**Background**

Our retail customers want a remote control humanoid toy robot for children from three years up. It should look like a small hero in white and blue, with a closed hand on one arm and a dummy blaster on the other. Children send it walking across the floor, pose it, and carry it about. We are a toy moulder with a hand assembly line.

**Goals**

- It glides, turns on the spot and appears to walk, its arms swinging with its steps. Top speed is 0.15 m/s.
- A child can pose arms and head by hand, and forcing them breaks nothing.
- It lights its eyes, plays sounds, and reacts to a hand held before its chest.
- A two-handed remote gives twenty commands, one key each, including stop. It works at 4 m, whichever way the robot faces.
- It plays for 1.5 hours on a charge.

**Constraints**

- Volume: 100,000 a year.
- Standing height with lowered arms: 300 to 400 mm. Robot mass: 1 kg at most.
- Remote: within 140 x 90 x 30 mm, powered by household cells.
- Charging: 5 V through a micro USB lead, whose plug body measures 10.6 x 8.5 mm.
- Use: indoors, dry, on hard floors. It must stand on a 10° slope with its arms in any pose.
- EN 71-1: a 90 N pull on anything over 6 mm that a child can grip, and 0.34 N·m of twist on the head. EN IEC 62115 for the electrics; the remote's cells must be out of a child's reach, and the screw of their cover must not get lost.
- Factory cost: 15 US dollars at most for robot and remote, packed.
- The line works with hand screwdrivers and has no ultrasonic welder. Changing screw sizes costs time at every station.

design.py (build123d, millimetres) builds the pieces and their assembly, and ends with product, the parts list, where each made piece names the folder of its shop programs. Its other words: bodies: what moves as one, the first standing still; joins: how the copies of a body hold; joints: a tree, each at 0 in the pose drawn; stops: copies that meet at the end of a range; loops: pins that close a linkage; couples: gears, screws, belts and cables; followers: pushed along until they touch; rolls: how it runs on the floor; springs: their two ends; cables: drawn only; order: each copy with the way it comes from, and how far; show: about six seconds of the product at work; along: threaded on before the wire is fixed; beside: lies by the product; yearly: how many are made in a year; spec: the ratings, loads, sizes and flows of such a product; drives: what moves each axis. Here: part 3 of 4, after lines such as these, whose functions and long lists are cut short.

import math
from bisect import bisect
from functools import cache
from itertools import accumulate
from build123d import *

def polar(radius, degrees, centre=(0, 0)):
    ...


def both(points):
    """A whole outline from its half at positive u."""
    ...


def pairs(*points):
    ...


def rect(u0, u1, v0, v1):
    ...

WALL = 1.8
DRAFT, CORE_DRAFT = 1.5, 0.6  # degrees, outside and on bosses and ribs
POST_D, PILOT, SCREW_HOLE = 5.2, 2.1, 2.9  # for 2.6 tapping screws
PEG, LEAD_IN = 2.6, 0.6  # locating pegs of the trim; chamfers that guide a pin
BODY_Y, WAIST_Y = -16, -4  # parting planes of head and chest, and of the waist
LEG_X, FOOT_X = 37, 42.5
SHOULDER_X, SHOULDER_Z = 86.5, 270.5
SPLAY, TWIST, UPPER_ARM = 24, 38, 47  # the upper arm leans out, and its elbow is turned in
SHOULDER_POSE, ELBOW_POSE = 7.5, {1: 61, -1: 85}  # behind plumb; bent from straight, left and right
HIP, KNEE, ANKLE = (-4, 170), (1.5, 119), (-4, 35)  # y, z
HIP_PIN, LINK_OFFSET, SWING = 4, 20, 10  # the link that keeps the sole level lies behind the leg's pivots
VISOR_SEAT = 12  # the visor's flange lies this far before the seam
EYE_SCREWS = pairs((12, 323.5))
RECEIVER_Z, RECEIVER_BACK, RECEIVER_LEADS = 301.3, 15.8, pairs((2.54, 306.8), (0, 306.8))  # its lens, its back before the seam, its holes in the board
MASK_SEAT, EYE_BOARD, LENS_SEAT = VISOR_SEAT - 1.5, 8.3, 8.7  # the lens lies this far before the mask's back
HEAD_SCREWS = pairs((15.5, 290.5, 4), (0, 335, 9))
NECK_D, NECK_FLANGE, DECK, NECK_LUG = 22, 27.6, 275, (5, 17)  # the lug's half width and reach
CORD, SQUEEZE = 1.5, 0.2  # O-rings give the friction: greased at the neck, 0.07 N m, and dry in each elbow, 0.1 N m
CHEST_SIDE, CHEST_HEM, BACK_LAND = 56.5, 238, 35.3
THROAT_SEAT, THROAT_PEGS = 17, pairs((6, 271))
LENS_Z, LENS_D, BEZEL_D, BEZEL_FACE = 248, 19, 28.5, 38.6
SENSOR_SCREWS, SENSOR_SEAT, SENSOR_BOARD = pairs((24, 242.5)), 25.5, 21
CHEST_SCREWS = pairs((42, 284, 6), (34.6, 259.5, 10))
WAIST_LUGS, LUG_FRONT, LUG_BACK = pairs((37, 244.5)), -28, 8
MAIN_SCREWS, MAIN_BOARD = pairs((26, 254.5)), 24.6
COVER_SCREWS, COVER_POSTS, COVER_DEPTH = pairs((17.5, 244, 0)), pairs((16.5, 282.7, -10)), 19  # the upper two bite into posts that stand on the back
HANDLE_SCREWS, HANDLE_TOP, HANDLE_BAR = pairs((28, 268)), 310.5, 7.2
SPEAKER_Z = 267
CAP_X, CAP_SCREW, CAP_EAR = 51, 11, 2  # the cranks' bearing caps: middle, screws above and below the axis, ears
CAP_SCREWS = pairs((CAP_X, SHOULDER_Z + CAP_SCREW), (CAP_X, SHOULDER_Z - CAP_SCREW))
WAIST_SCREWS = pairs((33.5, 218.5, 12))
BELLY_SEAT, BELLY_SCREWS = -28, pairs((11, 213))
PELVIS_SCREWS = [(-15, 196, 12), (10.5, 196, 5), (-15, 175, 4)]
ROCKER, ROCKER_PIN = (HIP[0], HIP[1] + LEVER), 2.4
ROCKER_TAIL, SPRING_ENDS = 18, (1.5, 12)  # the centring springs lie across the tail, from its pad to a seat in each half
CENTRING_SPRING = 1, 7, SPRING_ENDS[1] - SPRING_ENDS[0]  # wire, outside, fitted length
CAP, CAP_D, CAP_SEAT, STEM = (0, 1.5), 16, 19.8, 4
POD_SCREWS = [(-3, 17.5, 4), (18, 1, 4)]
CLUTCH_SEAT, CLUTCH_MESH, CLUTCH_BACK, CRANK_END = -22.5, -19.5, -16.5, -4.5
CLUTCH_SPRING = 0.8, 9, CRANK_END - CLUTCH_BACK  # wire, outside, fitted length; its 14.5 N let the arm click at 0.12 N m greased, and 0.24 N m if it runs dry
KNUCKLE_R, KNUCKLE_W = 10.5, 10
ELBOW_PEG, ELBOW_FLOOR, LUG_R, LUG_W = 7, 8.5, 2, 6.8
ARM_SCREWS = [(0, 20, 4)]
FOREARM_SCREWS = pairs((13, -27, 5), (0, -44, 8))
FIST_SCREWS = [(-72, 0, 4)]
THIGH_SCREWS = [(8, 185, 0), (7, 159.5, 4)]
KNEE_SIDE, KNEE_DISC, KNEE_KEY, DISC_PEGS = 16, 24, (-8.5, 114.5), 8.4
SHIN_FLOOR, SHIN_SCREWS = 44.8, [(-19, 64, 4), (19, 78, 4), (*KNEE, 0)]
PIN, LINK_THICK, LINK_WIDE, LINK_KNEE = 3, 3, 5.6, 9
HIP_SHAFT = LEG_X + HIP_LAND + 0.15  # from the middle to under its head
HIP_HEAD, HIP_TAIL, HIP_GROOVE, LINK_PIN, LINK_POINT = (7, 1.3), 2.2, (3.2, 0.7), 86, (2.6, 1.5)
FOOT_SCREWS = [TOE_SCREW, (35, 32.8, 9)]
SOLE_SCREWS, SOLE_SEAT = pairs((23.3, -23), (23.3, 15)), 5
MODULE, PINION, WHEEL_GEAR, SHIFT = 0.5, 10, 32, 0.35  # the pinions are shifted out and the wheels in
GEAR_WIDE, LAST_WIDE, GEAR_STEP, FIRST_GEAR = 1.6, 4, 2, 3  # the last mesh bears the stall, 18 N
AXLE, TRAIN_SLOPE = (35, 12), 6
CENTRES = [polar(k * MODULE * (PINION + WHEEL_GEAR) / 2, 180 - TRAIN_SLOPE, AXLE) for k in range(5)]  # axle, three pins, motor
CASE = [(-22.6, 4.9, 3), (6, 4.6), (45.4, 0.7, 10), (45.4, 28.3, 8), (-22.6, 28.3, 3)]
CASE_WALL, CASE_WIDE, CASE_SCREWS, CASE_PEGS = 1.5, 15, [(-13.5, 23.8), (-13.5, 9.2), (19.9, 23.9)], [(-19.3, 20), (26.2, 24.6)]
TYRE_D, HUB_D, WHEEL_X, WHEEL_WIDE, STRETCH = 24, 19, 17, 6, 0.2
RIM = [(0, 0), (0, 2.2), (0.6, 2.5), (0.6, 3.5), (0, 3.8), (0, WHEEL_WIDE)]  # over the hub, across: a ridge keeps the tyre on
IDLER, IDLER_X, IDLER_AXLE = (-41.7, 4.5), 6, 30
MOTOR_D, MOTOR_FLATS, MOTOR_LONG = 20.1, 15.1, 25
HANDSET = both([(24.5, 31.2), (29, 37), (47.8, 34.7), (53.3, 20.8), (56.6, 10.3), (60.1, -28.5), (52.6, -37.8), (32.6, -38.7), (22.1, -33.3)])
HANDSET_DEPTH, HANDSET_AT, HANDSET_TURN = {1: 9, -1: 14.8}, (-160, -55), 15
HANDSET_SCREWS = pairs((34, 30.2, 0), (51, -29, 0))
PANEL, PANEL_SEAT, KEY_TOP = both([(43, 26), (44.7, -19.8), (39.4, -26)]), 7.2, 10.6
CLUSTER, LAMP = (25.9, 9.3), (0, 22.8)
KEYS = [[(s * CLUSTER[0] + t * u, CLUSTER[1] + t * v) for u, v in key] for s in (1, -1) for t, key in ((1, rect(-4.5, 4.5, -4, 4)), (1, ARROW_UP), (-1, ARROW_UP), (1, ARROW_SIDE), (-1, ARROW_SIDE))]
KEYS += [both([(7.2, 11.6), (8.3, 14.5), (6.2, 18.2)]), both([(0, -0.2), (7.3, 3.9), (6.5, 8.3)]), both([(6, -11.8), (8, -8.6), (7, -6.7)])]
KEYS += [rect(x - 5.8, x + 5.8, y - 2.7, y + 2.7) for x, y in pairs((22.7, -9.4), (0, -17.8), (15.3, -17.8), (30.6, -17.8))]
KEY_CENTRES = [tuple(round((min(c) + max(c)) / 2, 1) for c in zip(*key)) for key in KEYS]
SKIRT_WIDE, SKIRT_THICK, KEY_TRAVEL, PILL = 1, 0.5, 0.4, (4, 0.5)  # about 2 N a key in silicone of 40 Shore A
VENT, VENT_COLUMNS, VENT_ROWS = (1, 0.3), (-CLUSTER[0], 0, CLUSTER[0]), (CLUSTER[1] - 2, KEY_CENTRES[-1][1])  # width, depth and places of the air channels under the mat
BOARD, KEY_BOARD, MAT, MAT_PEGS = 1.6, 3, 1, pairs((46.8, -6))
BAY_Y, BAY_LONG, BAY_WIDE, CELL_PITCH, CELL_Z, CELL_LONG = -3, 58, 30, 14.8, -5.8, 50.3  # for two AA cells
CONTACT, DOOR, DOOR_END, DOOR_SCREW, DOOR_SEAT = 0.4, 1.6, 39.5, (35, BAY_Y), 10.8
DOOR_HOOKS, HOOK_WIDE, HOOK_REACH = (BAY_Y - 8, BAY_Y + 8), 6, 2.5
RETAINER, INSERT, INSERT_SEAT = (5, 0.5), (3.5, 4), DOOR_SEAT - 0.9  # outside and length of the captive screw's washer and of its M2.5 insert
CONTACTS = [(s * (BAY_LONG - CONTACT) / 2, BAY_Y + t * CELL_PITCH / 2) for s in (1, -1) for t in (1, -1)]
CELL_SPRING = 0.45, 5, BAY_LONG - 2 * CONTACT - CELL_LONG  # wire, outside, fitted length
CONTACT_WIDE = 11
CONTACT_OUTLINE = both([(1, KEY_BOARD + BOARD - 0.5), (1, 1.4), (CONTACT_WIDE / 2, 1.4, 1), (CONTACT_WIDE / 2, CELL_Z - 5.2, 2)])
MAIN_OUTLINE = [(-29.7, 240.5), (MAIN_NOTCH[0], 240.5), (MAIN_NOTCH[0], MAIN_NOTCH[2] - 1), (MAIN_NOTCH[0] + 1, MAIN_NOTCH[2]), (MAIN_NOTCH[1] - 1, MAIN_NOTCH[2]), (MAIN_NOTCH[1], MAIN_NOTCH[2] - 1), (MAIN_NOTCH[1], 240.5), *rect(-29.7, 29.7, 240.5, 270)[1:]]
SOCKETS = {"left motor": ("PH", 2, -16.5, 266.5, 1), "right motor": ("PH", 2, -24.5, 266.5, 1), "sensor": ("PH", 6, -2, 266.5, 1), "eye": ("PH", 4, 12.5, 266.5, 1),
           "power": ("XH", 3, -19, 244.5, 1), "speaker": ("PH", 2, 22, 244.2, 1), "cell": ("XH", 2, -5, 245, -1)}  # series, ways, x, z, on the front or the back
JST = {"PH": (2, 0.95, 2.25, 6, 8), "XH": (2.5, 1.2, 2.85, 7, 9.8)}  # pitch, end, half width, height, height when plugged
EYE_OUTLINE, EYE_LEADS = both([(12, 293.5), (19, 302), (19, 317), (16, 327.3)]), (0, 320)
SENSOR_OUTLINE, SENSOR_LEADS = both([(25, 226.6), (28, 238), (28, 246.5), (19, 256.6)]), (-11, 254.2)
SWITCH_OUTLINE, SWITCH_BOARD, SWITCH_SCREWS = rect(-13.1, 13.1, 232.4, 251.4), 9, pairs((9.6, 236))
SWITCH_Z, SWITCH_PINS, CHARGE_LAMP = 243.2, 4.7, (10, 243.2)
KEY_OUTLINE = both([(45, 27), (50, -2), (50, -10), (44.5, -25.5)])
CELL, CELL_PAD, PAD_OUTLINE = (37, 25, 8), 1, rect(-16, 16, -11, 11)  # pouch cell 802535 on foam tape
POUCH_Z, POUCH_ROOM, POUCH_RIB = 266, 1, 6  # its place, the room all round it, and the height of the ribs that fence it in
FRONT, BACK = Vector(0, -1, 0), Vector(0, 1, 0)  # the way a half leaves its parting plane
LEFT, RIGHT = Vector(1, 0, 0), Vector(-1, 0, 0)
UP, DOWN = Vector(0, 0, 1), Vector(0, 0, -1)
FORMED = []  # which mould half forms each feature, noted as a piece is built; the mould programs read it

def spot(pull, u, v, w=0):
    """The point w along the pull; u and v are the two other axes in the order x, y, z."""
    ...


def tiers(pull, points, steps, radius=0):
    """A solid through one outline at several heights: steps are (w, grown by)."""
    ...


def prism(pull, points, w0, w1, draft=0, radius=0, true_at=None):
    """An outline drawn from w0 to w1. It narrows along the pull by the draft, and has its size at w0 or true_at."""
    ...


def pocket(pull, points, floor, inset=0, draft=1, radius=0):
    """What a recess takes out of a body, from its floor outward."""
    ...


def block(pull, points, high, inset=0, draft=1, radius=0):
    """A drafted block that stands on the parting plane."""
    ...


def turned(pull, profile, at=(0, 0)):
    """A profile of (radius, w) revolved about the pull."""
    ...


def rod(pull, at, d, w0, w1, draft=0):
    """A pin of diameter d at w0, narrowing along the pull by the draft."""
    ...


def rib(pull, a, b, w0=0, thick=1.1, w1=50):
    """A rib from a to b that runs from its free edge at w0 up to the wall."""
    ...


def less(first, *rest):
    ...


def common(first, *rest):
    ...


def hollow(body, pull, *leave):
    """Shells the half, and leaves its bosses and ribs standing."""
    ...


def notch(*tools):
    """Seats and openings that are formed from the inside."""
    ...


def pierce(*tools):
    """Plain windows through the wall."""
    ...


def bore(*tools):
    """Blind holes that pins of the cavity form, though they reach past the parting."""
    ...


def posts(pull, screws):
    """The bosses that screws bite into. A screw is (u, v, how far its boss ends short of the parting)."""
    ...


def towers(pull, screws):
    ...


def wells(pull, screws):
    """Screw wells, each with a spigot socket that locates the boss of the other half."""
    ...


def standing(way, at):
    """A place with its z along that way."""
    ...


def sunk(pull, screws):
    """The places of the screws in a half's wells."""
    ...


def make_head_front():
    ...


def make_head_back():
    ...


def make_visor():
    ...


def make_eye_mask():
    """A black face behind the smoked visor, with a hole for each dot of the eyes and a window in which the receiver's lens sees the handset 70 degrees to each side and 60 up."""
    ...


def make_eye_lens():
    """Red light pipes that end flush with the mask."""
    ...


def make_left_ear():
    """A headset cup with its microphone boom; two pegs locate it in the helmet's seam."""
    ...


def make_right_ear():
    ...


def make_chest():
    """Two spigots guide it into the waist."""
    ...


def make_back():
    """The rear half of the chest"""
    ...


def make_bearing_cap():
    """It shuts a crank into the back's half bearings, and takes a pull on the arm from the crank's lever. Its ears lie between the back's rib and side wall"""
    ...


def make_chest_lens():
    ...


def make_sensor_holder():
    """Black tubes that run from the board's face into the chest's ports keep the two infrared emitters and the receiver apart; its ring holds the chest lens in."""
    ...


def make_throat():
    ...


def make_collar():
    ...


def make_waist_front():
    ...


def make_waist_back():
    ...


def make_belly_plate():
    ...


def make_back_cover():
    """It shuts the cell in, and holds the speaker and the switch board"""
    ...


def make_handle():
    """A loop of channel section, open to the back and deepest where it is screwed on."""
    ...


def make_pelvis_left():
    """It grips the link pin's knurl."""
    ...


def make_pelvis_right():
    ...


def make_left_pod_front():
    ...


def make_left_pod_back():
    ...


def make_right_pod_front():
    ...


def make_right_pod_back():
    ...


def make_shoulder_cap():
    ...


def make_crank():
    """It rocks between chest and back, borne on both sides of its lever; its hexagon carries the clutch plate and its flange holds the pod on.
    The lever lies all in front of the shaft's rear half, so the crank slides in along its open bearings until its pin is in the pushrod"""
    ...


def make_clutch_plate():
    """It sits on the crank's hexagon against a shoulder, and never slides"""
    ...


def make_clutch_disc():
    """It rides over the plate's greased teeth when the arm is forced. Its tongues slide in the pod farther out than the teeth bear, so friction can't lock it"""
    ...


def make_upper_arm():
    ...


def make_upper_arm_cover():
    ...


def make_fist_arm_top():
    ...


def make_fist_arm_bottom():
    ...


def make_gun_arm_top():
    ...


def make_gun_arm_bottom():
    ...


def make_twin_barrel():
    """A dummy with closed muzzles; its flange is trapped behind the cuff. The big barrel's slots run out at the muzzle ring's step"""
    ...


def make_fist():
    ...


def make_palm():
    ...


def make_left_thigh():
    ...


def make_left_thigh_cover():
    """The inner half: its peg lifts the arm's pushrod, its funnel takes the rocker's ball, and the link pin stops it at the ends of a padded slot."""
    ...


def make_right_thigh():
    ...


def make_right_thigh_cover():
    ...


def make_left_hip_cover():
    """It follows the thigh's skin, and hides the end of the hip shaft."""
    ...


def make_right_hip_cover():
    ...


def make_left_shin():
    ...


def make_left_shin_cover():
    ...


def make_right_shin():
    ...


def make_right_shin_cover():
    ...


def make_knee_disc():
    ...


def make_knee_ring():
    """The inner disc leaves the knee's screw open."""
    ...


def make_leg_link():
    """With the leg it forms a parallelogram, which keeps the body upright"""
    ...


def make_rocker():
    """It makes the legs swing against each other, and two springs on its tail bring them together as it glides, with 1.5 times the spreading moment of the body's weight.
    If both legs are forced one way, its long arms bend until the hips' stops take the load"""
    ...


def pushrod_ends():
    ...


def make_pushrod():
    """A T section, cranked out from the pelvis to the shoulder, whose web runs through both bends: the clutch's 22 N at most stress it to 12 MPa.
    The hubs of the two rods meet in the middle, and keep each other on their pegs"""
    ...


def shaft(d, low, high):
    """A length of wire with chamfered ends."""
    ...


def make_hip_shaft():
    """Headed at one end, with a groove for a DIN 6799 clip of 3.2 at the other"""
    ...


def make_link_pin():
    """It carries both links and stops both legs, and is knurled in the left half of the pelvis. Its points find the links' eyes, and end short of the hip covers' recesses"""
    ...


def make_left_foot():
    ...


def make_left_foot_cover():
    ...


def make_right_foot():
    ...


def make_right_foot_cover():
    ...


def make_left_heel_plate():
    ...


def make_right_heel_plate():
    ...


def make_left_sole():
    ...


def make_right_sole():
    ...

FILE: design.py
# ---------------------------------------------------------------- foot drive
def teeth(count, low, high, turn=0):
    """An involute spur gear with a tooth on its x axis, turned by that many pitches."""
    pitch, pressure = MODULE * count / 2, math.radians(20)
    shift, addendum, thinned = (SHIFT, 0.9, 0.03) if count == PINION else (-SHIFT, 1, 0.07)
    base, root, tip = pitch * math.cos(pressure), pitch + (shift - 1.25) * MODULE, pitch + (shift + addendum) * MODULE
    involute = lambda r: math.tan(a := math.acos(min(base / r, 1))) - a
    wide = lambda r: math.degrees((MODULE * (math.pi / 2 + 2 * shift * math.tan(pressure)) - thinned) / (2 * pitch) + involute(pitch) - involute(r))
    start, edges = max(base, root), []
    for k in range(count):
        at = lambda r, s, n=k: (*polar(r, (n + turn) * 360 / count + s * wide(r)), low)
        for s in (-1, 1):
            edges.append(Edge.make_three_point_arc(*(at(r, s) for r in (start, (start + tip) / 2, tip))))
            edges += [Edge.make_line(at(root, s), at(start, s))] if root < start else []
        edges += [Edge.make_line(at(tip, -1), at(tip, 1)), Edge.make_line(at(root, 1), at(root, -1, k + 1))]
    return Solid.extrude(Face(Wire.combine(edges)[0]), (0, 0, high - low))


@cache
def make_pinion():
    """Pressed on to the motor's knurl once the motor sits in its cup, with the shaft's far end backed up."""
    with BuildPart() as pinion:
        add(teeth(PINION, 0, 2 * GEAR_WIDE))
        pierce(turned(UP, [(0, -1), (1.26, -1), (1.26, 0), (0.96, 0.3), (0.96, 5), (0, 5)]))
    return pinion.part


@cache
def make_compound_gear():
    with BuildPart() as gear:
        add([teeth(WHEEL_GEAR, 0, GEAR_WIDE, 0.5), teeth(PINION, GEAR_WIDE, GEAR_STEP + LAST_WIDE + 0.2)])
        pierce(rod(UP, (0, 0), 2.1, -1, 7))
    return gear.part


@cache
def make_axle_gear():
    with BuildPart() as gear:
        add([teeth(WHEEL_GEAR, 0, LAST_WIDE, 0.5), rod(UP, (0, 0), 6.5, 1, LAST_WIDE + 0.2)])
        notch(turned(UP, [(3.3, GEAR_WIDE), (5.6, GEAR_WIDE), (5.7, LAST_WIDE + 1), (3.15, LAST_WIDE + 1)]))
        pierce(rod(UP, (0, 0), PIN - 0.06, -1, 6))
    return gear.part


def gear_rests(pull, centre, free, wall):
    """Two ribs that keep a gear in its plane."""
    return [rib(pull, polar(3.6, a, centre), polar(5.3, a, centre), free, 1.2, wall) for a in (90 - TRAIN_SLOPE, 270 - TRAIN_SLOPE)]


def motor_outline(grow):
    (y, z), a, b = CENTRES[4], MOTOR_FLATS / 2, MOTOR_D / 2
    return common(rod(RIGHT, (y, z), MOTOR_D + 2 * grow, -0.5 * (grow > 1), 13, CORE_DRAFT * (1 if grow > 1 else -1)), prism(RIGHT, rect(y - a - grow, y + a + grow, z - b - 3, z + b + 3), -0.5, 13, CORE_DRAFT * (1 if grow > 1 else -1)))


@cache
def make_gear_case():
    """A plate with the motor's cup on one side, and the gears' pins and rests on the other."""
    inside = CASE_WIDE - CASE_WALL
    with BuildPart() as case:
        add(prism(LEFT, CASE, 0, CASE_WALL))
        add([motor_outline(1.45), rod(RIGHT, AXLE, 6.6, -0.5, WHEEL_X - 0.3, CORE_DRAFT), *(rod(RIGHT, c, 4.6, -0.5, 1.8) for c in CENTRES[1:3])])
        add([turned(RIGHT, [(0, -0.5), (1.95, -0.5), (1.78, CASE_WIDE), (PIN / 2, CASE_WIDE), (PIN / 2 - 0.05, CASE_WIDE + 4), (0, CASE_WIDE + 4)], p) for p in CASE_PEGS])
        add([rod(LEFT, p, POST_D - 0.1, 1, inside, CORE_DRAFT) for p in CASE_SCREWS] + [rod(LEFT, c, 4.6, 1, FIRST_GEAR - 0.2) for c in CENTRES[1:4]])
        add(rod(RIGHT, CENTRES[3], 4.6, -0.5, 1.8))
        add([r for k in range(3) for r in gear_rests(RIGHT, CENTRES[k], 0.2 - FIRST_GEAR - (3 - k) * GEAR_STEP, -1)])
        pierce(motor_outline(0.06), rod(LEFT, CENTRES[4], 6.2, -1, 3), rod(RIGHT, AXLE, PIN + 0.5, -2, WHEEL_X, CORE_DRAFT))
        bore(*(rod(RIGHT, c, 2.04, -FIRST_GEAR, 0.6) for c in CENTRES[1:4]))
        pierce(*(rod(RIGHT, p, PILOT + 0.1, -inside - 0.1, -3, CORE_DRAFT) for p in CASE_SCREWS))
    return case.part


def lid_body(pull, inset=0):
    return block(pull, CASE, CASE_WIDE - CASE_WALL, inset * CASE_WALL / WALL, CORE_DRAFT)


@cache
def make_gear_lid():
    top = CASE_WIDE - CASE_WALL
    with BuildPart() as lid:
        add(lid_body(LEFT))
        free = lambda k: FIRST_GEAR + (3 - k) * GEAR_STEP + GEAR_WIDE + 0.2 - CASE_WALL
        hollow(lid_body, LEFT, *(r for k in (1, 2, 3) for r in gear_rests(LEFT, CENTRES[k], free(k), top)))
        add([rod(LEFT, c, 4.6, top - 0.5, top + 1.7) for c in CENTRES[1:4]] + [rod(LEFT, AXLE, 6.4, top - 0.5, WHEEL_X - 0.3 - CASE_WALL)])
        add([rod(LEFT, p, PIN, top - 0.5, top + 4, CORE_DRAFT) for p in CASE_PEGS])
        notch(*(rod(LEFT, c, 2.04, top - 2, top + 0.6) for c in CENTRES[1:4]))
        pierce(rod(LEFT, AXLE, PIN + 0.15, top - 2, top + 3), *(rod(LEFT, p, SCREW_HOLE, top - 2, top + 1) for p in CASE_SCREWS))
    return lid.part


@cache
def make_axle():
    """Knurled under the gear and the two wheels."""
    with BuildPart() as axle:
        add(shaft(PIN, -WHEEL_X - WHEEL_WIDE, WHEEL_X + WHEEL_WIDE))
    return axle.part


@cache
def make_wheel():
    r = HUB_D / 2
    with BuildPart() as wheel:
        add(turned(UP, [(0, 0), *((r + high, w) for high, w in RIM), (0, WHEEL_WIDE)]))
        notch(turned(UP, [(3.3, 1.6), (r - 1.5, 1.6), (r - 1.4, WHEEL_WIDE + 1), (3.2, WHEEL_WIDE + 1)]))
        pierce(rod(UP, (0, 0), PIN - 0.06, -1, WHEEL_WIDE + 1))
    return wheel.part


@cache
def make_tyre():
    """Stretched over the wheel's ridge."""
    r = TYRE_D / 2
    with BuildPart() as tyre:
        with BuildSketch(Plane.XZ):
            with BuildLine():
                Polyline((r - 0.4, WHEEL_WIDE), *((HUB_D / 2 - STRETCH + high, w) for high, w in RIM[::-1]), (r - 0.4, 0))
                ThreePointArc((r - 0.4, 0), (r, WHEEL_WIDE / 2), (r - 0.4, WHEEL_WIDE))
            make_face()
        revolve()
    return tyre.part


@cache
def make_idler():
    r = IDLER[1]
    with BuildPart() as idler:
        with BuildSketch(Plane.XZ):
            with BuildLine():
                Polyline((r - 0.3, 5), (1.1, 5), (1.1, 0), (r - 0.3, 0))
                ThreePointArc((r - 0.3, 0), (r, 2.5), (r - 0.3, 5))
            make_face()
        revolve()
    return idler.part

# ---------------------------------------------------------------- handset
def door_outline(grow=0):
    return rect(-DOOR_END - grow, DOOR_END + grow, BAY_Y - 16.8 - grow, BAY_Y + 16.8 + grow)


@cache
def handset_body(pull, inset=0):
    high = HANDSET_DEPTH[round(pull.Z)]
    body = tiers(pull, HANDSET, [(0, -inset), (high - 2.2 - inset / 2, -0.25 - inset), (high - inset, -2.2 - inset / 2)])
    nicks = [tiers(pull, [(s * 40.4, 32.6), (s * 40, 40), (s * 48, 40)], [(-1, inset * 0.6), (20, inset * 0.6 + 0.4)], 0.2) for s in (1, -1)]
    if pull == UP:
        return less(body, *nicks, pocket(pull, PANEL, PANEL_SEAT, inset * 8 / 9))
    return less(body, *nicks, pocket(pull, door_outline(0.15), high - DOOR, inset, radius=3))


def emitter_hole():
    notch(rod(BACK, (0, 0), 5.6, 28, 33))


@cache
def make_handset_front():
    top = HANDSET_DEPTH[1]
    line = [(52, 11.6), (47.8, 5.9), (48.9, -23.6), (55.5, -30)]
    with BuildPart() as front:
        add(handset_body(UP))
        hollow(handset_body, UP, *posts(UP, HANDSET_SCREWS), *(rod(UP, p, PEG, KEY_BOARD + 0.2, 12, -CORE_DRAFT) for p in MAT_PEGS))
        pierce(prism(UP, both([(41.6, 24.4), (42.4, -19), (38, -23.4)]), 4, 8))
        for s in (1, -1):
            pierce(prism(UP, [(s * (x + d), y) for d, way in ((-0.5, 1), (0.6, -1)) for x, y in line[::way]], top - 0.5, top + 1))
            pierce(*(prism(UP, rect(s * 46.5, s * 54, y, y + 1), top - 0.5, top + 1) for y in (17.5, 21.5)))
        emitter_hole()
    return front.part


@cache
def make_handset_back():
    """The contacts come down through the bay's roof with their springs, already soldered to the board."""
    outer, end = HANDSET_DEPTH[-1], BAY_LONG / 2
    deep, bay = outer - DOOR, rect(-end, end, BAY_Y - BAY_WIDE / 2, BAY_Y + BAY_WIDE / 2)
    with BuildPart() as back:
        add(handset_body(DOWN))
        hollow(handset_body, DOWN, *towers(DOWN, HANDSET_SCREWS), rod(DOWN, DOOR_SCREW, 10.6, DOOR_SEAT - 2.4, 20, -CORE_DRAFT), rod(DOWN, DOOR_SCREW, 7, INSERT_SEAT - INSERT[1] - 2.4, 20, -CORE_DRAFT),
               *(rib(DOWN, (x, y), (x * 1.02, y * 1.2) if y > 0 else (x * 1.12, y * 1.2), 0.5, 4) for x, y, _ in HANDSET_SCREWS))
        wells(DOWN, HANDSET_SCREWS)
        add(tiers(DOWN, bay, [(-KEY_BOARD, 1.5), (deep - 0.5, 1.65)]))
        add([turned(DOWN, [(0, -KEY_BOARD), (1.1, -KEY_BOARD), (1.3, deep + 0.3), (0, deep + 0.3)], p) for p in pairs((38, 19.5), (36, -22.5))])  # carry the board
        pierce(tiers(DOWN, bay, [(1.5 - KEY_BOARD, 0), (deep + 0.1, 0.14)]))
        add([prism(DOWN, rect(-s * (end - 4.8), -s * (end - 3.4), BAY_Y + s * (CELL_PITCH / 2 - 5.8), BAY_Y + s * (CELL_PITCH / 2 + 5.8)), -2, 1.9, 1) for s in (1, -1)])  # save the springs in a fall
        FORMED.append(("pin", prism(DOWN, rect(-end - 0.7, end + 0.7, BAY_Y - BAY_WIDE / 2 - 0.7, BAY_Y + BAY_WIDE / 2 + 0.7), 0.7 - KEY_BOARD, 20)))
        for x, y in CONTACTS:
            s = math.copysign(1, x)
            pierce(prism(UP, rect(s * (end - 1.2), s * end, y - CONTACT_WIDE / 2 - 0.2, y + CONTACT_WIDE / 2 + 0.2), 0, 4))
            pierce(prism(UP, rect(s * (end - 2.2), s * (end + 2), y - 2, y + 2), KEY_BOARD - 1.5, 4))  # room for the solder
            if s * (y - BAY_Y) < 0:
                pierce(prism(UP, rect(s * (end - 13), s * end, y - CELL_SPRING[1] / 2 - 0.3, y + CELL_SPRING[1] / 2 + 0.3), -3, 4))
        bore(turned(DOWN, [(0, INSERT_SEAT - INSERT[1] - 0.8), (INSERT[0] / 2, INSERT_SEAT - INSERT[1] - 0.8), (INSERT[0] / 2, INSERT_SEAT), (RETAINER[0] / 2 + 0.2, INSERT_SEAT),
                           (RETAINER[0] / 2 + 0.2, DOOR_SEAT), (4.05, DOOR_SEAT), (4.1, deep + 0.1), (0, deep + 0.1)], DOOR_SCREW))
        notch(*(prism(DOWN, rect(-DOOR_END - reach, 5.7 - DOOR_END, y - HOOK_WIDE / 2 - 0.3, y + HOOK_WIDE / 2 + 0.3), 10, top) for y in DOOR_HOOKS for reach, top in ((HOOK_REACH + 0.5, outer - WALL), (0.15, deep + 0.1))))
        emitter_hole()
    return back.part

@cache
def make_battery_door():
    """Two hooks hold one end, and one screw the other. A washer on the screw's thread keeps it in the door, as EN IEC 62115 asks."""
    outer, tip = HANDSET_DEPTH[-1], -DOOR_END - HOOK_REACH
    under = outer - WALL - 0.1
    hook = [(tip, 0.4 - under), (tip + 0.8, -under), (-DOOR_END, -under), (-DOOR_END, 0.5 - outer), (2 - DOOR_END, 0.5 - outer), (2 - DOOR_END, 1.3 - under), (tip, 1.3 - under)]
    with BuildPart() as door:
        add(prism(DOWN, door_outline(), outer - DOOR, outer, radius=3))
        add([prism(BACK, hook, y - HOOK_WIDE / 2, y + HOOK_WIDE / 2) for y in DOOR_HOOKS])
        add(rod(DOWN, DOOR_SCREW, 7.6, DOOR_SEAT, outer - 0.5, -1))
        pierce(turned(DOWN, [(0, 9), (SCREW_HOLE / 2, 9), (SCREW_HOLE / 2, DOOR_SEAT + 1.5), (2.7, DOOR_SEAT + 1.5), (2.75, outer + 1), (0, outer + 1)], DOOR_SCREW))
        FORMED.append(("pin", rod(DOWN, DOOR_SCREW, 6.2, DOOR_SEAT + 1, outer + 1)))
        FORMED.extend(("pin", prism(DOWN, rect(tip, 0.5 - DOOR_END, y - HOOK_WIDE / 2, y + HOOK_WIDE / 2), under - 0.6, outer + 1)) for y in DOOR_HOOKS)
    return door.part


@cache
def make_key_panel():
    with BuildPart() as panel:
        add(tiers(UP, PANEL, [(0, -0.12), (1.4, -0.15)]))
        pierce(*(tiers(UP, key, [(-1, 0.25), (2, 0.25)], 1) for key in KEYS), rod(UP, LAMP, 3, -1, 2))
    return panel.part


@cache
def make_key_mat():
    """Each key hangs in a thin skirt. Its carbon pill is laid in the mould and cured into it, over the board's pads.
    Channels from rim to rim let the air out from under each key, and back in."""
    high, (wide, deep) = KEY_TOP - KEY_BOARD - BOARD, VENT
    channels = [rect(x - wide / 2, x + wide / 2, -27, 27) for x in VENT_COLUMNS] + [rect(-51, 51, y - wide / 2, y + wide / 2) for y in VENT_ROWS]
    with BuildPart() as mat:
        add(prism(UP, both([(4, 19.4), (4, 25.6), (45, 25.6), (49.6, -2), (49.6, -10), (44, -25)]), 0, MAT))
        add([tiers(UP, key, [(MAT - 0.2, 0), (high - 0.5, -0.1), (high, -0.5)], 1) for key in KEYS])
        notch(*(tiers(UP, key, [(-1, SKIRT_WIDE), (MAT - SKIRT_THICK, SKIRT_WIDE)], 1) for key in KEYS))
        notch(*(prism(UP, channel, -1, deep) for channel in channels))
        notch(*(rod(UP, p, PILL[0], KEY_TRAVEL, KEY_TRAVEL + PILL[1]) for p in KEY_CENTRES))
        pierce(*(rod(UP, p, PEG + 0.1, -1, 2) for p in MAT_PEGS))
    return mat.part


@cache
def make_contact():
    """Its tab is soldered from below and ends inside the board, whose key face stays flat"""
    with BuildPart() as contact:
        add(prism(UP, CONTACT_OUTLINE, 0, CONTACT))
    return contact.part

# ---------------------------------------------------------------- circuit boards
def board(points, screws, hole=SCREW_HOLE, *more):
    with BuildPart(mode=Mode.PRIVATE) as laminate:
        add(prism(UP, points, 0, BOARD))
        pierce(*(rod(UP, p, hole, -1, 3) for p in screws), *more)
    return laminate.part


@cache
def make_main_board():
    return board(MAIN_OUTLINE, MAIN_SCREWS)


@cache
def make_eye_board():
    return board(EYE_OUTLINE, EYE_SCREWS, SCREW_HOLE, *(rod(UP, p, 0.9, -1, 3) for p in RECEIVER_LEADS))


@cache
def make_sensor_board():
    return board(SENSOR_OUTLINE, SENSOR_SCREWS)


@cache
def make_switch_board():
    return board(SWITCH_OUTLINE, SWITCH_SCREWS, SCREW_HOLE, *(rod(UP, (k * SWITCH_PINS, SWITCH_Z), 1.6, -1, 3) for k in (-1, 0, 1)))


@cache
def make_key_board():
    return board(KEY_OUTLINE, MAT_PEGS, PEG + 0.2, *(rod(UP, p, 2.1, -1, 3) for p in CONTACTS))

# ---------------------------------------------------------------- bought parts
@cache
def make_screw(length):
    """Pan-head tapping screw, 2.6."""
    with BuildPart() as screw:
        add(turned(UP, [(0, -length), (0.25, -length), (1.3, 2.08 - length), (1.3, 0), (2.45, 0), (2.45, 1.25), (1.65, 2.16), (0, 2.16)]))
        add([prism(UP, rect(-a, a, -b, b), 1, 3) for a, b in ((1.2, 0.28), (0.28, 1.2))], mode=Mode.SUBTRACT)
    return screw.part


@cache
def make_door_screw():
    """ISO 7045 M2.5 x 6."""
    with BuildPart() as screw:
        add(turned(UP, [(0, -6), (0.95, -6), (1.25, -5.7), (1.25, 0), (2.5, 0), (2.5, 0.94), (1.45, 2.1), (0, 2.1)]))
        add([prism(UP, rect(-a, a, -b, b), 1, 3) for a, b in ((1.2, 0.28), (0.28, 1.2))], mode=Mode.SUBTRACT)
    return screw.part


@cache
def make_insert():
    with BuildPart() as insert:
        add(turned(UP, rect(2.5 / 2, INSERT[0] / 2, -INSERT[1], 0)))
    return insert.part


@cache
def make_retainer():
    return ring((RETAINER[0] - 2.46) / 2, *RETAINER)


@cache
def make_pill():
    with BuildPart() as pill:
        add(rod(UP, (0, 0), PILL[0], 0, PILL[1]))
    return pill.part


@cache
def make_receiver():
    """Vishay TSOP38238. It hangs from its three leads, which are bent back into the eye board."""
    top, middle = RECEIVER_Z + 4.2, RECEIVER_BACK + 1.2
    with BuildPart() as receiver:
        add(prism(FRONT, rect(-2.5, 2.5, top - 6.95, top), RECEIVER_BACK, RECEIVER_BACK + 2.8, radius=0.5))
        with Locations(spot(FRONT, 0, RECEIVER_Z, RECEIVER_BACK + 2.8)):
            Sphere(2)
        for x, z in RECEIVER_LEADS:
            add(prism(FRONT, [(x * 0.8 - 0.25, top - 0.2), (x * 0.8 + 0.25, top - 0.2), (x + 0.25, z - 0.5), (x + 0.25, z + 0.25), (x - 0.25, z + 0.25), (x - 0.25, z - 0.5)], middle - 0.25, middle + 0.25))
            add(prism(FRONT, rect(x - 0.25, x + 0.25, z - 0.25, z + 0.25), EYE_BOARD - BOARD - 1, middle))
    return receiver.part


@cache
def make_dowel(d, length):
    with BuildPart() as dowel:
        add(shaft(d, 0, length))
    return dowel.part


@cache
def make_clip():
    with BuildPart() as clip:
        add(turned(UP, rect(HIP_GROOVE[0] / 2, 3.5, 0, 0.6)))
        add(prism(UP, [(0, -1.3), (4, -1.6), (4, 1.6), (0, 1.3)], -1, 1), mode=Mode.SUBTRACT)
    return clip.part


@cache
def make_o_ring(bore, cord):
    with BuildPart() as o_ring:
        Torus((bore + cord) / 2, cord / 2)
    return o_ring.part


@cache
def make_washer():
    return ring(2.9, 9, 0.8)


def ring(wall, outside, high):
    """A washer, or a coil spring at its fitted length."""
    with BuildPart(mode=Mode.PRIVATE) as tube:
        add(turned(UP, rect(outside / 2 - wall, outside / 2, 0, high)))
    return tube.part


def make_clutch_spring():
    return ring(*CLUTCH_SPRING)


def make_centring_spring():
    return ring(*CENTRING_SPRING)


def make_cell_spring():
    return ring(*CELL_SPRING)


@cache
def make_motor():
    with BuildPart() as motor:
        for less_by, top, long in ((0, 0, MOTOR_LONG - 5), (1, 5 - MOTOR_LONG, 5)):
            with BuildSketch(Plane.XY.offset(top)):
                Circle((MOTOR_D - less_by) / 2)
                Rectangle(MOTOR_D + 1, MOTOR_FLATS - less_by, mode=Mode.INTERSECT)
            extrude(amount=-long)
        fillet(motor.faces().sort_by(Axis.Z)[-1].edges(), 0.9)
        add([rod(UP, (0, 0), 6.1, 0, 1.6), rod(DOWN, (0, 0), 6.1, MOTOR_LONG, MOTOR_LONG + 1.5)])
        add([prism(DOWN, rect(s * 6.4, s * 6.8, -1, 1), MOTOR_LONG, MOTOR_LONG + 3) for s in (1, -1)])  # terminals
        add(rod(UP, (0, 0), 2.04, -2.6, 2), mode=Mode.SUBTRACT)
    return motor.part


@cache
def make_motor_shaft():
    with BuildPart() as spindle:
        add(shaft(2, -2.5, 9))
    return spindle.part


@cache
def make_capacitor():
    """It lies on the motor's end, with its leads bent to the two terminals."""
    z = -MOTOR_LONG - 1.1
    with BuildPart() as capacitor:
        with BuildLine() as leads:
            FilletPolyline((-6.15, 1, z), (-6.15, -5.6, z), (6.15, -5.6, z), (6.15, 1, z), radius=2)
        with BuildSketch(Plane(leads.line @ 0, z_dir=leads.line % 0)):
            Circle(0.25)
        sweep()
        add(turned(UP, [(0, z - 0.9), (1.4, z - 0.9), (2, z - 0.4), (2, z + 0.4), (1.4, z + 0.9), (0, z + 0.9)], (0, -5.6)))
    return capacitor.part


@cache
def make_socket(series, ways):
    """JST header, with the slot for its plug's key."""
    pitch, end, wide, high, _ = JST[series]
    long = ways * pitch / 2 + end
    with BuildPart() as socket:
        add(prism(UP, rect(-long, long, -wide, wide), 0, high))
        add([prism(UP, rect(0.5 - long, long - 0.5, 0.5 - wide, wide - 0.5), 1.5, high + 1), prism(UP, rect(-0.6, 0.6, 1, wide + 1), 2, high + 1)], mode=Mode.SUBTRACT)
    return socket.part


@cache
def make_plug(series, ways):
    pitch, end, wide, _, plugged = JST[series]
    long = ways * pitch / 2 + end
    with BuildPart() as plug:
        add([prism(UP, rect(0.5 - long, long - 0.5, 0.48 - wide, wide - 0.48), 1.5, plugged), prism(UP, rect(-0.5, 0.5, 1, wide), 2.5, plugged), prism(UP, rect(-long, long, -wide, wide), plugged - 1.1, plugged)])
    return plug.part


@cache
def make_switch():
    with BuildPart() as switch:
        add(prism(UP, rect(-6.35, 6.35, -3.45, 3.45), 0, 8))
        add([prism(DOWN, rect(k * SWITCH_PINS - 0.6, k * SWITCH_PINS + 0.6, -0.2, 0.2), 0, 3.2) for k in (-1, 0, 1)])
        add(prism(UP, rect(-4.05, 4.05, -1.6, 1.6), 7, 9), mode=Mode.SUBTRACT)
    return switch.part


@cache
def make_switch_lever():
    with BuildPart() as lever:
        add(prism(UP, rect(-4, 0, -1.5, 1.5), 7.05, 12))
    return lever.part


@cache
def make_speaker():
    with BuildPart() as speaker:
        add(turned(DOWN, [(0, 1.3), (5.8, 2.2), (15.6, 0.7), (15.6, 0), (18, 0), (18, 1.2), (15.3, 1.2), (14.9, 3.5), (8, 3.5), (8, 5), (7.5, 5.5), (0, 5.5)]))
    return speaker.part


@cache
def make_pouch_cell():
    long, wide, thick = CELL
    with BuildPart() as cell:
        Box(long, wide, thick, align=(Align.CENTER, Align.CENTER, Align.MIN))
        fillet(cell.edges().filter_by(Axis.X), thick * 0.3)
    return cell.part


@cache
def make_cell_pad():
    with BuildPart() as pad:
        add(prism(UP, PAD_OUTLINE, 0, CELL_PAD))
    return pad.part


@cache
def make_aa_cell():
    with BuildPart() as cell:
        add(turned(UP, [(0, 0), (6.75, 0), (7.15, 0.5), (7.15, 48.6), (6.75, 49.1), (2.55, 49.1), (2.55, CELL_LONG), (0, CELL_LONG)]))
    return cell.part

# ---------------------------------------------------------------- places
SIDES = {1: "left", -1: "right"}
BODY, WAIST_AT = Pos(0, BODY_Y, 0), Pos(0, WAIST_Y, 0)
COVER = BODY * Pos(0, BACK_LAND + 0.1, 0)
CRANK = {s: Pos(s * SHOULDER_X, BODY_Y, SHOULDER_Z) * Rot(0, 90 - 90 * s, 0) for s in SIDES}
POD_AT = {s: Pos(s * SHOULDER_X, BODY_Y, SHOULDER_Z) * Rot(SHOULDER_POSE, 0, 0) * Rot(0, -s * SPLAY, 0) for s in SIDES}
UPPER = {s: POD_AT[s] * Pos(0, 0, -UPPER_ARM) * Rot(0, 0, -s * TWIST) for s in SIDES}
FORE = {s: UPPER[s] * Rot(90 - ELBOW_POSE[s], 0, 0) for s in SIDES}
LEG_AT, FOOT_AT = ({s: Pos(s * x, 0, 0) for s in SIDES} for x in (LEG_X, FOOT_X))
HANDSET_PLACE = Pos(*HANDSET_AT, HANDSET_DEPTH[-1]) * Rot(0, 0, HANDSET_TURN)


def facing(way, y, x=0, z=0):
    """An upright place that looks to the front or the back."""
    return Location(Plane((x, y, z), x_dir=(-way.Y, 0, 0), z_dir=way))


def geared(s, k, x):
    """A place on a shaft of the gear train, its x axis toward the axle."""
    return FOOT_AT[s] * Location(Plane((x, *CENTRES[k]), x_dir=(0, *polar(1, -TRAIN_SLOPE)), z_dir=LEFT))


def socket_at(name):
    *_, x, z, side = SOCKETS[name]
    return facing(FRONT * side, BODY_Y + MAIN_BOARD - BOARD * (side > 0), x, z)


def driven(pull, places, w):
    return [standing(pull, spot(pull, *p[:2], w)) for p in places]


# Where the 2.6 x 8 screws go, by what they close
SCREWS = {"head": [BODY * p for p in sunk(BACK, HEAD_SCREWS)],
          "chest": [BODY * p for p in sunk(BACK, CHEST_SCREWS)],
          "waist": [WAIST_AT * p for p in sunk(BACK, WAIST_SCREWS)],
          "waist back": driven(FRONT, WAIST_LUGS, WALL - LUG_BACK),
          "belly": driven(BACK, BELLY_SCREWS, BELLY_SEAT + WALL),
          "main board": [BODY * p for p in driven(FRONT, MAIN_SCREWS, BOARD - MAIN_BOARD)],
          "switch board": [COVER * p for p in driven(FRONT, SWITCH_SCREWS, BOARD - SWITCH_BOARD)],
          "back cover": [COVER * p for p in sunk(BACK, COVER_SCREWS + COVER_POSTS)],
          "handle": [COVER * p for p in driven(BACK, HANDLE_SCREWS, 2)],
          "pelvis": sunk(RIGHT, PELVIS_SCREWS),
          "fist": [FORE[1] * p for p in sunk(RIGHT, FIST_SCREWS)],
          "handset": [HANDSET_PLACE * p for p in sunk(DOWN, HANDSET_SCREWS)]}
for s, side in SIDES.items():
    SCREWS |= {f"{side} clutch": [CRANK[s] * standing(LEFT, (CRANK_END + 0.8, 0, 0))],
               f"{side} cap": [BODY * p for p in driven(FRONT, [p for p in CAP_SCREWS if p[0] * s > 0], 0)],
               f"{side} pod": [POD_AT[s] * p for p in sunk(BACK, [(s * u, v, w) for u, v, w in POD_SCREWS])],
               f"{side} upper arm": [UPPER[s] * p for p in sunk(RIGHT, ARM_SCREWS)],
               f"{side} forearm": [FORE[s] * p for p in sunk(DOWN, FOREARM_SCREWS)],
               f"{side} thigh": [LEG_AT[s] * p for p in sunk(RIGHT * s, THIGH_SCREWS)],
               f"{side} shin": [LEG_AT[s] * p for p in sunk(RIGHT * s, SHIN_SCREWS)],
               f"{side} foot": [FOOT_AT[s] * p for p in sunk(RIGHT * s, FOOT_SCREWS)],
               f"{side} sole": [FOOT_AT[s] * p for p in driven(DOWN, SOLE_SCREWS, -SOLE_SEAT)],
               f"{side} gearbox": [FOOT_AT[s] * p for p in driven(LEFT, CASE_SCREWS, CASE_WIDE)]}
LONG_SCREWS = [BODY * p for p in driven(BACK, EYE_SCREWS, BOARD - EYE_BOARD) + driven(BACK, SENSOR_SCREWS, BOARD - SENSOR_BOARD)]

if __name__ == "__main__":
    low, high = pushrod_ends()
    cell_end = BAY_LONG / 2 - CONTACT
    assembly = Compound(children=[
        BODY * make_back(),  # Back-1
        BODY * make_chest(),  # Chest-1
        BODY * standing(FRONT, (0, WALL + 1.2 - BEZEL_FACE, LENS_Z)) * make_chest_lens(),  # Chest lens-1
        BODY * Pos(0, 1.5 - SENSOR_SEAT, 0) * make_sensor_holder(),  # Sensor holder-1
        facing(FRONT, BODY_Y - SENSOR_BOARD + BOARD) * make_sensor_board(),  # Sensor board-1
        BODY * Pos(0, -THROAT_SEAT, 0) * make_throat(),  # Throat-1
        BODY * Pos(0, 0, DECK + 0.03) * Rot(CORE_DRAFT, 0, 0) * make_collar(),  # Collar-1
        WAIST_AT * make_waist_front(),  # Waist front-1
        WAIST_AT * make_waist_back(),  # Waist back-1
        Pos(0, BELLY_SEAT, 0) * make_belly_plate(),  # Belly plate-1
        COVER * make_back_cover(),  # Back cover-1
        COVER * make_handle(),  # Handle-1
        facing(FRONT, BODY_Y + MAIN_BOARD) * make_main_board(),  # Main board-1
        *[socket_at(name) * make_socket("PH", 2) for name in ("left motor", "right motor", "speaker")],  # Socket
        *[socket_at(name) * make_plug("PH", 2) for name in ("left motor", "right motor", "speaker")],  # Plug
        socket_at("power") * make_socket("XH", 3),  # Power socket-1
        socket_at("power") * make_plug("XH", 3),  # Power plug-1
        socket_at("eye") * make_socket("PH", 4),  # Eye socket-1
        socket_at("eye") * make_plug("PH", 4),  # Eye plug-1
        socket_at("sensor") * make_socket("PH", 6),  # Sensor socket-1
        socket_at("sensor") * make_plug("PH", 6),  # Sensor plug-1
        COVER * facing(BACK, SWITCH_BOARD - BOARD) * make_switch_board(),  # Switch board-1
        COVER * facing(BACK, SWITCH_BOARD, 0, SWITCH_Z) * make_switch(),  # Power switch-1
        COVER * facing(BACK, SWITCH_BOARD, 0, SWITCH_Z) * make_switch_lever(),  # Switch lever-1
        socket_at("cell") * make_socket("XH", 2),  # Cell socket-1
        socket_at("cell") * make_plug("XH", 2),  # Cell plug-1
        COVER * facing(BACK, COVER_DEPTH - WALL - 1, 0, SPEAKER_Z) * make_speaker(),  # Speaker-1
        COVER * facing(BACK, 0, 0, POUCH_Z) * make_cell_pad(),  # Cell pad-1
        COVER * facing(BACK, CELL_PAD, 0, POUCH_Z) * make_pouch_cell(),  # Lithium cell-1
        BODY * make_head_front(),  # Head front-1
        BODY * make_head_back(),  # Head back-1
        BODY * Pos(0, 0, DECK - WALL / 2) * make_o_ring(NECK_D, CORD),  # Neck ring-1
        BODY * Pos(0, -VISOR_SEAT, 0) * make_visor(),  # Visor-1
        BODY * Pos(0, -MASK_SEAT, 0) * make_eye_mask(),  # Eye mask-1
        BODY * Pos(0, -MASK_SEAT, 0) * make_eye_lens(),  # Eye lens-1
        facing(FRONT, BODY_Y - EYE_BOARD + BOARD) * make_eye_board(),  # Eye board-1
        BODY * make_receiver(),  # Receiver-1
        BODY * make_left_ear(),  # Left ear-1
        BODY * make_right_ear(),  # Right ear-1
        *[CRANK[s] * make_crank() for s in SIDES],  # Crank
        *[CRANK[s] * Pos(CAP_X - SHOULDER_X, 0, 0) * make_bearing_cap() for s in SIDES],  # Bearing cap
        *[CRANK[s] * Location(Plane.YZ.offset(CLUTCH_MESH)) * make_clutch_plate() for s in SIDES],  # Clutch plate
        *[CRANK[s] * Rot(s * SHOULDER_POSE, 0, 0) * Location(Plane.YZ.offset(CLUTCH_MESH)) * Rot(180, 0, 0) * make_clutch_disc() for s in SIDES],  # Clutch disc
        *[CRANK[s] * standing(LEFT, (CLUTCH_BACK, 0, 0)) * make_clutch_spring() for s in SIDES],  # Clutch spring
        *[CRANK[s] * standing(LEFT, (CRANK_END, 0, 0)) * make_washer() for s in SIDES],  # Washer
        POD_AT[1] * make_left_pod_front(),  # Left pod front-1
        POD_AT[1] * make_left_pod_back(),  # Left pod back-1
        POD_AT[-1] * make_right_pod_front(),  # Right pod front-1
        POD_AT[-1] * make_right_pod_back(),  # Right pod back-1
        *[POD_AT[s] * facing(FRONT, -CAP_SEAT, *CAP) * make_shoulder_cap() for s in SIDES],  # Shoulder cap
        *[UPPER[s] * make_upper_arm() for s in SIDES],  # Upper arm
        *[UPPER[s] * make_upper_arm_cover() for s in SIDES],  # Upper arm cover
        *[UPPER[s] * standing(LEFT, (t * (KNUCKLE_W + 1), 0, 0)) * make_o_ring(ELBOW_PEG, CORD) for s in SIDES for t in SIDES],  # Elbow ring
        FORE[1] * make_fist_arm_top(),  # Fist arm top-1
        FORE[1] * make_fist_arm_bottom(),  # Fist arm bottom-1
        FORE[1] * make_fist(),  # Fist-1
        FORE[1] * make_palm(),  # Palm-1
        FORE[-1] * make_gun_arm_top(),  # Gun arm top-1
        FORE[-1] * make_gun_arm_bottom(),  # Gun arm bottom-1
        FORE[-1] * make_twin_barrel(),  # Twin barrel-1
        Pos() * make_pelvis_left(),  # Pelvis left-1
        Pos() * make_pelvis_right(),  # Pelvis right-1
        Pos(0, *ROCKER) * make_rocker(),  # Rocker-1
        *[standing(LEFT * s, (s * SPRING_ENDS[0], ROCKER[0] + ROCKER_TAIL, ROCKER[1])) * make_centring_spring() for s in SIDES],  # Centring spring
        *[Location(Plane(low, x_dir=(s, 0, 0), z_dir=high - low)) * make_pushrod() for s in SIDES],  # Pushrod
        standing(LEFT, (0, *HIP)) * make_hip_shaft(),  # Hip shaft-1
        Location(Plane((-HIP_SHAFT - 0.02, *HIP), x_dir=DOWN, z_dir=RIGHT)) * make_clip(),  # Clip-1
        standing(LEFT, (0, HIP[0] + LINK_OFFSET, HIP[1])) * make_link_pin(),  # Link pin-1
        *[LEG_AT[s] * make_leg_link() for s in SIDES],  # Leg link
        LEG_AT[1] * make_left_thigh(),  # Left thigh-1
        LEG_AT[1] * make_left_thigh_cover(),  # Left thigh cover-1
        LEG_AT[-1] * make_right_thigh(),  # Right thigh-1
        LEG_AT[-1] * make_right_thigh_cover(),  # Right thigh cover-1
        LEG_AT[1] * make_left_hip_cover(),  # Left hip cover-1
        LEG_AT[-1] * make_right_hip_cover(),  # Right hip cover-1
        LEG_AT[1] * make_left_shin(),  # Left shin-1
        LEG_AT[1] * make_left_shin_cover(),  # Left shin cover-1
        LEG_AT[-1] * make_right_shin(),  # Right shin-1
        LEG_AT[-1] * make_right_shin_cover(),  # Right shin cover-1
        *[LEG_AT[s] * Location(Plane((s * KNEE_SIDE, *KNEE), x_dir=UP, z_dir=LEFT * s)) * make_knee_disc() for s in SIDES],  # Knee disc
        *[LEG_AT[s] * Location(Plane((-s * KNEE_SIDE, *KNEE), x_dir=UP, z_dir=RIGHT * s)) * make_knee_ring() for s in SIDES],  # Knee ring
        FOOT_AT[1] * make_left_foot(),  # Left foot-1
        FOOT_AT[1] * make_left_foot_cover(),  # Left foot cover-1
        FOOT_AT[-1] * make_right_foot(),  # Right foot-1
        FOOT_AT[-1] * make_right_foot_cover(),  # Right foot cover-1
        *[FOOT_AT[s] * make_left_heel_plate() for s in SIDES],  # Left heel plate
        *[FOOT_AT[s] * make_right_heel_plate() for s in SIDES],  # Right heel plate
        FOOT_AT[1] * make_left_sole(),  # Left sole-1
        FOOT_AT[-1] * make_right_sole(),  # Right sole-1
        *[FOOT_AT[s] * standing(LEFT, (-25, ANKLE[0] + y, ANKLE[1])) * make_dowel(PIN, 50) for s in SIDES for y in (0, LINK_OFFSET)],  # Ankle pin
        *[FOOT_AT[s] * make_gear_case() for s in SIDES],  # Gear case
        *[FOOT_AT[s] * Pos(CASE_WALL, 0, 0) * make_gear_lid() for s in SIDES],  # Gear lid
        *[FOOT_AT[s] * Location(Plane((0, *CENTRES[4]), x_dir=UP, z_dir=LEFT)) * make_motor() for s in SIDES],  # Motor
        *[FOOT_AT[s] * Location(Plane((0, *CENTRES[4]), x_dir=UP, z_dir=LEFT)) * make_capacitor() for s in SIDES],  # Capacitor
        *[geared(s, 4, 0) * make_motor_shaft() for s in SIDES],  # Motor shaft
        *[geared(s, 4, FIRST_GEAR - GEAR_WIDE / 2) * make_pinion() for s in SIDES],  # Pinion
        *[geared(s, k, FIRST_GEAR + (3 - k) * GEAR_STEP) * make_compound_gear() for s in SIDES for k in (1, 2, 3)],  # Compound gear
        *[geared(s, k, -0.5) * make_dowel(2, 16) for s in SIDES for k in (1, 2, 3)],  # Gear pin
        *[geared(s, 0, FIRST_GEAR + 3 * GEAR_STEP) * make_axle_gear() for s in SIDES],  # Axle gear
        *[geared(s, 0, 0) * make_axle() for s in SIDES],  # Axle
        *[FOOT_AT[s] * standing(LEFT * t, (t * WHEEL_X, *AXLE)) * make_wheel() for s in SIDES for t in SIDES],  # Wheel
        *[FOOT_AT[s] * standing(LEFT * t, (t * WHEEL_X, *AXLE)) * make_tyre() for s in SIDES for t in SIDES],  # Tyre
        *[FOOT_AT[s] * standing(LEFT, (-IDLER_AXLE / 2, *IDLER)) * make_dowel(2, IDLER_AXLE) for s in SIDES],  # Idler axle
        *[FOOT_AT[s] * standing(LEFT * t, (t * IDLER_X, *IDLER)) * make_idler() for s in SIDES for t in SIDES],  # Idler
        HANDSET_PLACE * make_handset_back(),  # Handset back-1
        HANDSET_PLACE * make_handset_front(),  # Handset front-1
        HANDSET_PLACE * Pos(0, 0, PANEL_SEAT) * make_key_panel(),  # Key panel-1
        HANDSET_PLACE * Pos(0, 0, KEY_BOARD + BOARD) * make_key_mat(),  # Key mat-1
        *[HANDSET_PLACE * Pos(*p, KEY_BOARD + BOARD + KEY_TRAVEL) * make_pill() for p in KEY_CENTRES],  # Carbon pill
        HANDSET_PLACE * Pos(0, 0, KEY_BOARD) * make_key_board(),  # Key board-1
        HANDSET_PLACE * make_battery_door(),  # Battery door-1
        HANDSET_PLACE * standing(DOWN, (*DOOR_SCREW, -DOOR_SEAT - 1.5)) * make_door_screw(),  # Door screw-1
        HANDSET_PLACE * standing(UP, (*DOOR_SCREW, -INSERT_SEAT - RETAINER[1])) * make_retainer(),  # Retaining washer-1
        HANDSET_PLACE * standing(DOWN, (*DOOR_SCREW, -INSERT_SEAT)) * make_insert(),  # Insert-1
        *[HANDSET_PLACE * Location(Plane.YZ.offset(x - CONTACT / 2)) * Pos(y, 0, 0) * make_contact() for x, y in CONTACTS],  # Contact
        *[HANDSET_PLACE * standing(LEFT * s, (-s * cell_end, BAY_Y + s * CELL_PITCH / 2, CELL_Z)) * make_cell_spring() for s in SIDES],  # Cell spring
        *[HANDSET_PLACE * standing(LEFT * s, (s * (cell_end - CELL_LONG), BAY_Y + s * CELL_PITCH / 2, CELL_Z)) * make_aa_cell() for s in SIDES],  # AA cell
        *[place * make_screw(8) for places in SCREWS.values() for place in places],  # Screw
        *[place * make_screw(12) for place in LONG_SCREWS],  # Long screw
    ])

# ---------------------------------------------------------------- product
WHITE, BLUE, BLACK, SILVER, NATURAL = "#f3f1f1 plastic", "#0b4fd6 plastic", "black plastic", "silver paint", "#f0ecdc plastic"
POM = "acetal (POM)"
MADE = {("ABS", WHITE): "Back, Chest, Bearing cap, Back cover, Handle, Head front, Head back, Left pod front, Left pod back, Right pod front, Right pod back, Fist arm top, Fist arm bottom, "
                        "Gun arm top, Gun arm bottom, Pelvis left, Pelvis right, Left thigh, Left thigh cover, Right thigh, Right thigh cover, Left shin, Left shin cover, "
                        "Right shin, Right shin cover, Left foot, Left foot cover, Right foot, Right foot cover, Handset back, Handset front, Battery door",
        ("ABS", BLUE): "Collar, Waist front, Waist back, Left ear, Right ear, Shoulder cap, Fist, Palm, Left hip cover, Right hip cover, Left heel plate, Right heel plate, Left sole, Right sole",
        ("ABS", "#0a4f9c plastic"): "Key panel",
        ("ABS", SILVER): "Throat, Belly plate, Upper arm, Upper arm cover, Knee disc, Knee ring",
        ("ABS", BLACK): "Sensor holder, Eye mask, Twin barrel",
        (POM, BLACK): "Gear case, Gear lid, Wheel",
        ("PC", "#151515 plastic"): "Chest lens",
        ("PC", "#151515 smoked clear"): "Visor",
        ("PC", "#ff1828 plastic"): "Eye lens",
        (POM, NATURAL): "Crank, Clutch plate, Clutch disc, Rocker, Pushrod, Leg link, Pinion, Compound gear, Axle gear, Idler",
        ("TPE", "black rubber"): "Tyre",
        ("silicone", "#5fd06a rubber"): "Key mat",
        ("foam", "grey foam"): "Cell pad",
        ("cold-heading steel C10C", "zinc steel"): "Axle",
        ("bolt steel 23MnB4", "zinc steel"): "Hip shaft, Link pin",
        ("brass C260", "nickel"): "Contact",
        ("stainless steel 304", "stainless steel"): "Clutch spring, Centring spring",
        ("spring steel", "nickel"): "Cell spring",
        ("FR4", "green"): "Main board, Switch board, Key board",
        ("FR4", "black"): "Eye board, Sensor board"}
MOTOR, SWITCH = "small brushed DC motor 130, 3.7 V, 13000 rpm, knurled shaft", "slide switch SPDT, 3 A, 12.7 x 6.9, 4 mm travel, lever 4"
PIECES = {name: {"folder": name.lower().replace(" ", "_"), "material": material, "finish": finish} for (material, finish), names in MADE.items() for name in names.split(", ")}

PIECES |= {"Screw": {"bought": "TAPPING 2.6x8"}, "Long screw": {"bought": "TAPPING 2.6x12"}, "Clip": {"bought": "DIN6799 3.2"}, "AA cell": {"bought": "CELL AA"},
           "Neck ring": {"bought": f"ORING {NECK_D}x{CORD}"}, "Elbow ring": {"bought": f"ORING {ELBOW_PEG}x{CORD}"},
           "Ankle pin": {"bought": "ISO2338 3x50"}, "Gear pin": {"bought": "ISO2338 2x16"}, "Idler axle": {"bought": f"ISO2338 2x{IDLER_AXLE}"},
           "Washer": {"bought": "large or penny washer ISO7093 M3, 9 x 0.8, zinc steel", "material": "mild steel", "finish": "zinc steel", "grams": 0.35},
           "Door screw": {"bought": "ISO7045 M2.5x6"}, "Insert": {"bought": "INSERT M2.5x4"},
           "Retaining washer": {"bought": "nylon retaining washer that grips an M2.5 thread, 5 x 0.5", "material": "nylon", "finish": NATURAL, "grams": 0.01},
           "Carbon pill": {"bought": "conductive carbon pill for keypads, 4 x 0.5, under 100 ohm", "material": "silicone", "finish": "black rubber", "grams": 0.008},
           "Receiver": {"bought": "infrared receiver TSOP38238, 38 kHz, 2.5 to 5.5 V", "material": "epoxy", "finish": BLACK, "grams": 0.3},
           "Motor": {"bought": MOTOR, "material": "steel", "finish": "zinc steel", "grams": 16.6},
           "Motor shaft": {"bought": MOTOR, "material": "steel", "finish": "steel", "grams": 0.27},
           "Power switch": {"bought": SWITCH, "material": "zinc steel", "finish": "zinc steel", "grams": 1.54},
           "Switch lever": {"bought": SWITCH, "material": "pom", "finish": BLACK, "grams": 0.3},
           "Speaker": {"bought": "toy loudspeaker with film cone, 36 mm, 8 ohm, 0.5 W", "material": "zinc steel", "finish": "zinc steel", "grams": 9},
           "Lithium cell": {"bought": "rechargeable lithium pouch cell 802535, 3.7 V, 0.6 Ah, 3 A, 8 x 25 x 37, with protection board and its own thermistor cut-off", "material": "cell in aluminium foil", "finish": "aluminium", "grams": 14},
           "Capacitor": {"bought": "ceramic capacitor 100 nF, 50 V, with wire leads", "material": "ceramic", "finish": "#c8781e plastic", "grams": 0.12}}
for name, series, ways, amps in (("", "PH", 2, 2), ("cell ", "XH", 2, 3), ("eye ", "PH", 4, 2), ("sensor ", "PH", 6, 2), ("power ", "XH", 3, 3)):
    for part, what, grams in (("socket", "top-entry header", 0.05), ("plug", "crimp housing", 0.03)):
        PIECES[(name + part).capitalize()] = {"bought": f"JST {series} {what}, {ways} ways, {amps} A", "material": "nylon", "finish": NATURAL, "grams": grams * ways * amps}


def named(names, number=1):
    return [f"{name}-{number}" for name in names.split(", ")]


def numbered(name, n, each):
    """The copies of a piece on side n, 1 left and 2 right."""
    return [f"{name}-{each * (n - 1) + k + 1}" for k in range(each)]


def screws(*groups):
    first = dict(zip(SCREWS, accumulate((len(places) for places in SCREWS.values()), initial=1)))
    return [f"Screw-{first[group] + k}" for group in groups for k in range(len(SCREWS[group]))]


def point(place, *local):
    return [round(v, 3) for v in (place * Pos(*local)).position]


def heading(place, way):
    return [round(v, 5) for v in (place * Pos(way)).position - place.position]


def put(copies, way, travel=40, place=Pos()):
    return {"put": copies, "from": heading(place, way), "travel": travel}


def hinge(name, on, moves, at, axis=(1, 0, 0), **more):
    return {"name": name, "type": "hinge", "on": on, "moves": moves, "at": list(at), "axis": list(axis), **more}


def wire(colour, *through, d=1):
    """A wire through places (body, x, y, z)."""
    at = [Vector(p[1:]) for p in through]
    ways = [((q - p).normalized() + (r - q).normalized()).normalized() for p, q, r in zip([at[0] * 2 - at[1], *at], at, [*at[1:], at[-1] * 2 - at[-2]])]
    return {"d": d, "finish": f"{colour} plastic", "through": [[p[0], [round(v, 2) for v in p[1:]], [round(v, 3) for v in way]] for p, way in zip(through, ways)]}


def plug_wires(name):
    """Each way of a plug: its offset, and the two places through which its wire enters."""
    (pitch, *_, plugged), ways = JST[SOCKETS[name][0]], SOCKETS[name][1]
    return [(u, [("torso", *point(socket_at(name), u * pitch / 2, 0, plugged + w)) for w in (3.5, 0)]) for u in range(1 - ways, ways, 2)]


BODIES = {"torso": named("Back, Chest"),
          "head": named("Head front, Head back, Neck ring, Visor, Eye mask, Eye lens, Eye board, Receiver, Left ear, Right ear") + screws("head") + numbered("Long screw", 1, 2),
          "rocker": ["Rocker-1"], "switch lever": ["Switch lever-1"]}
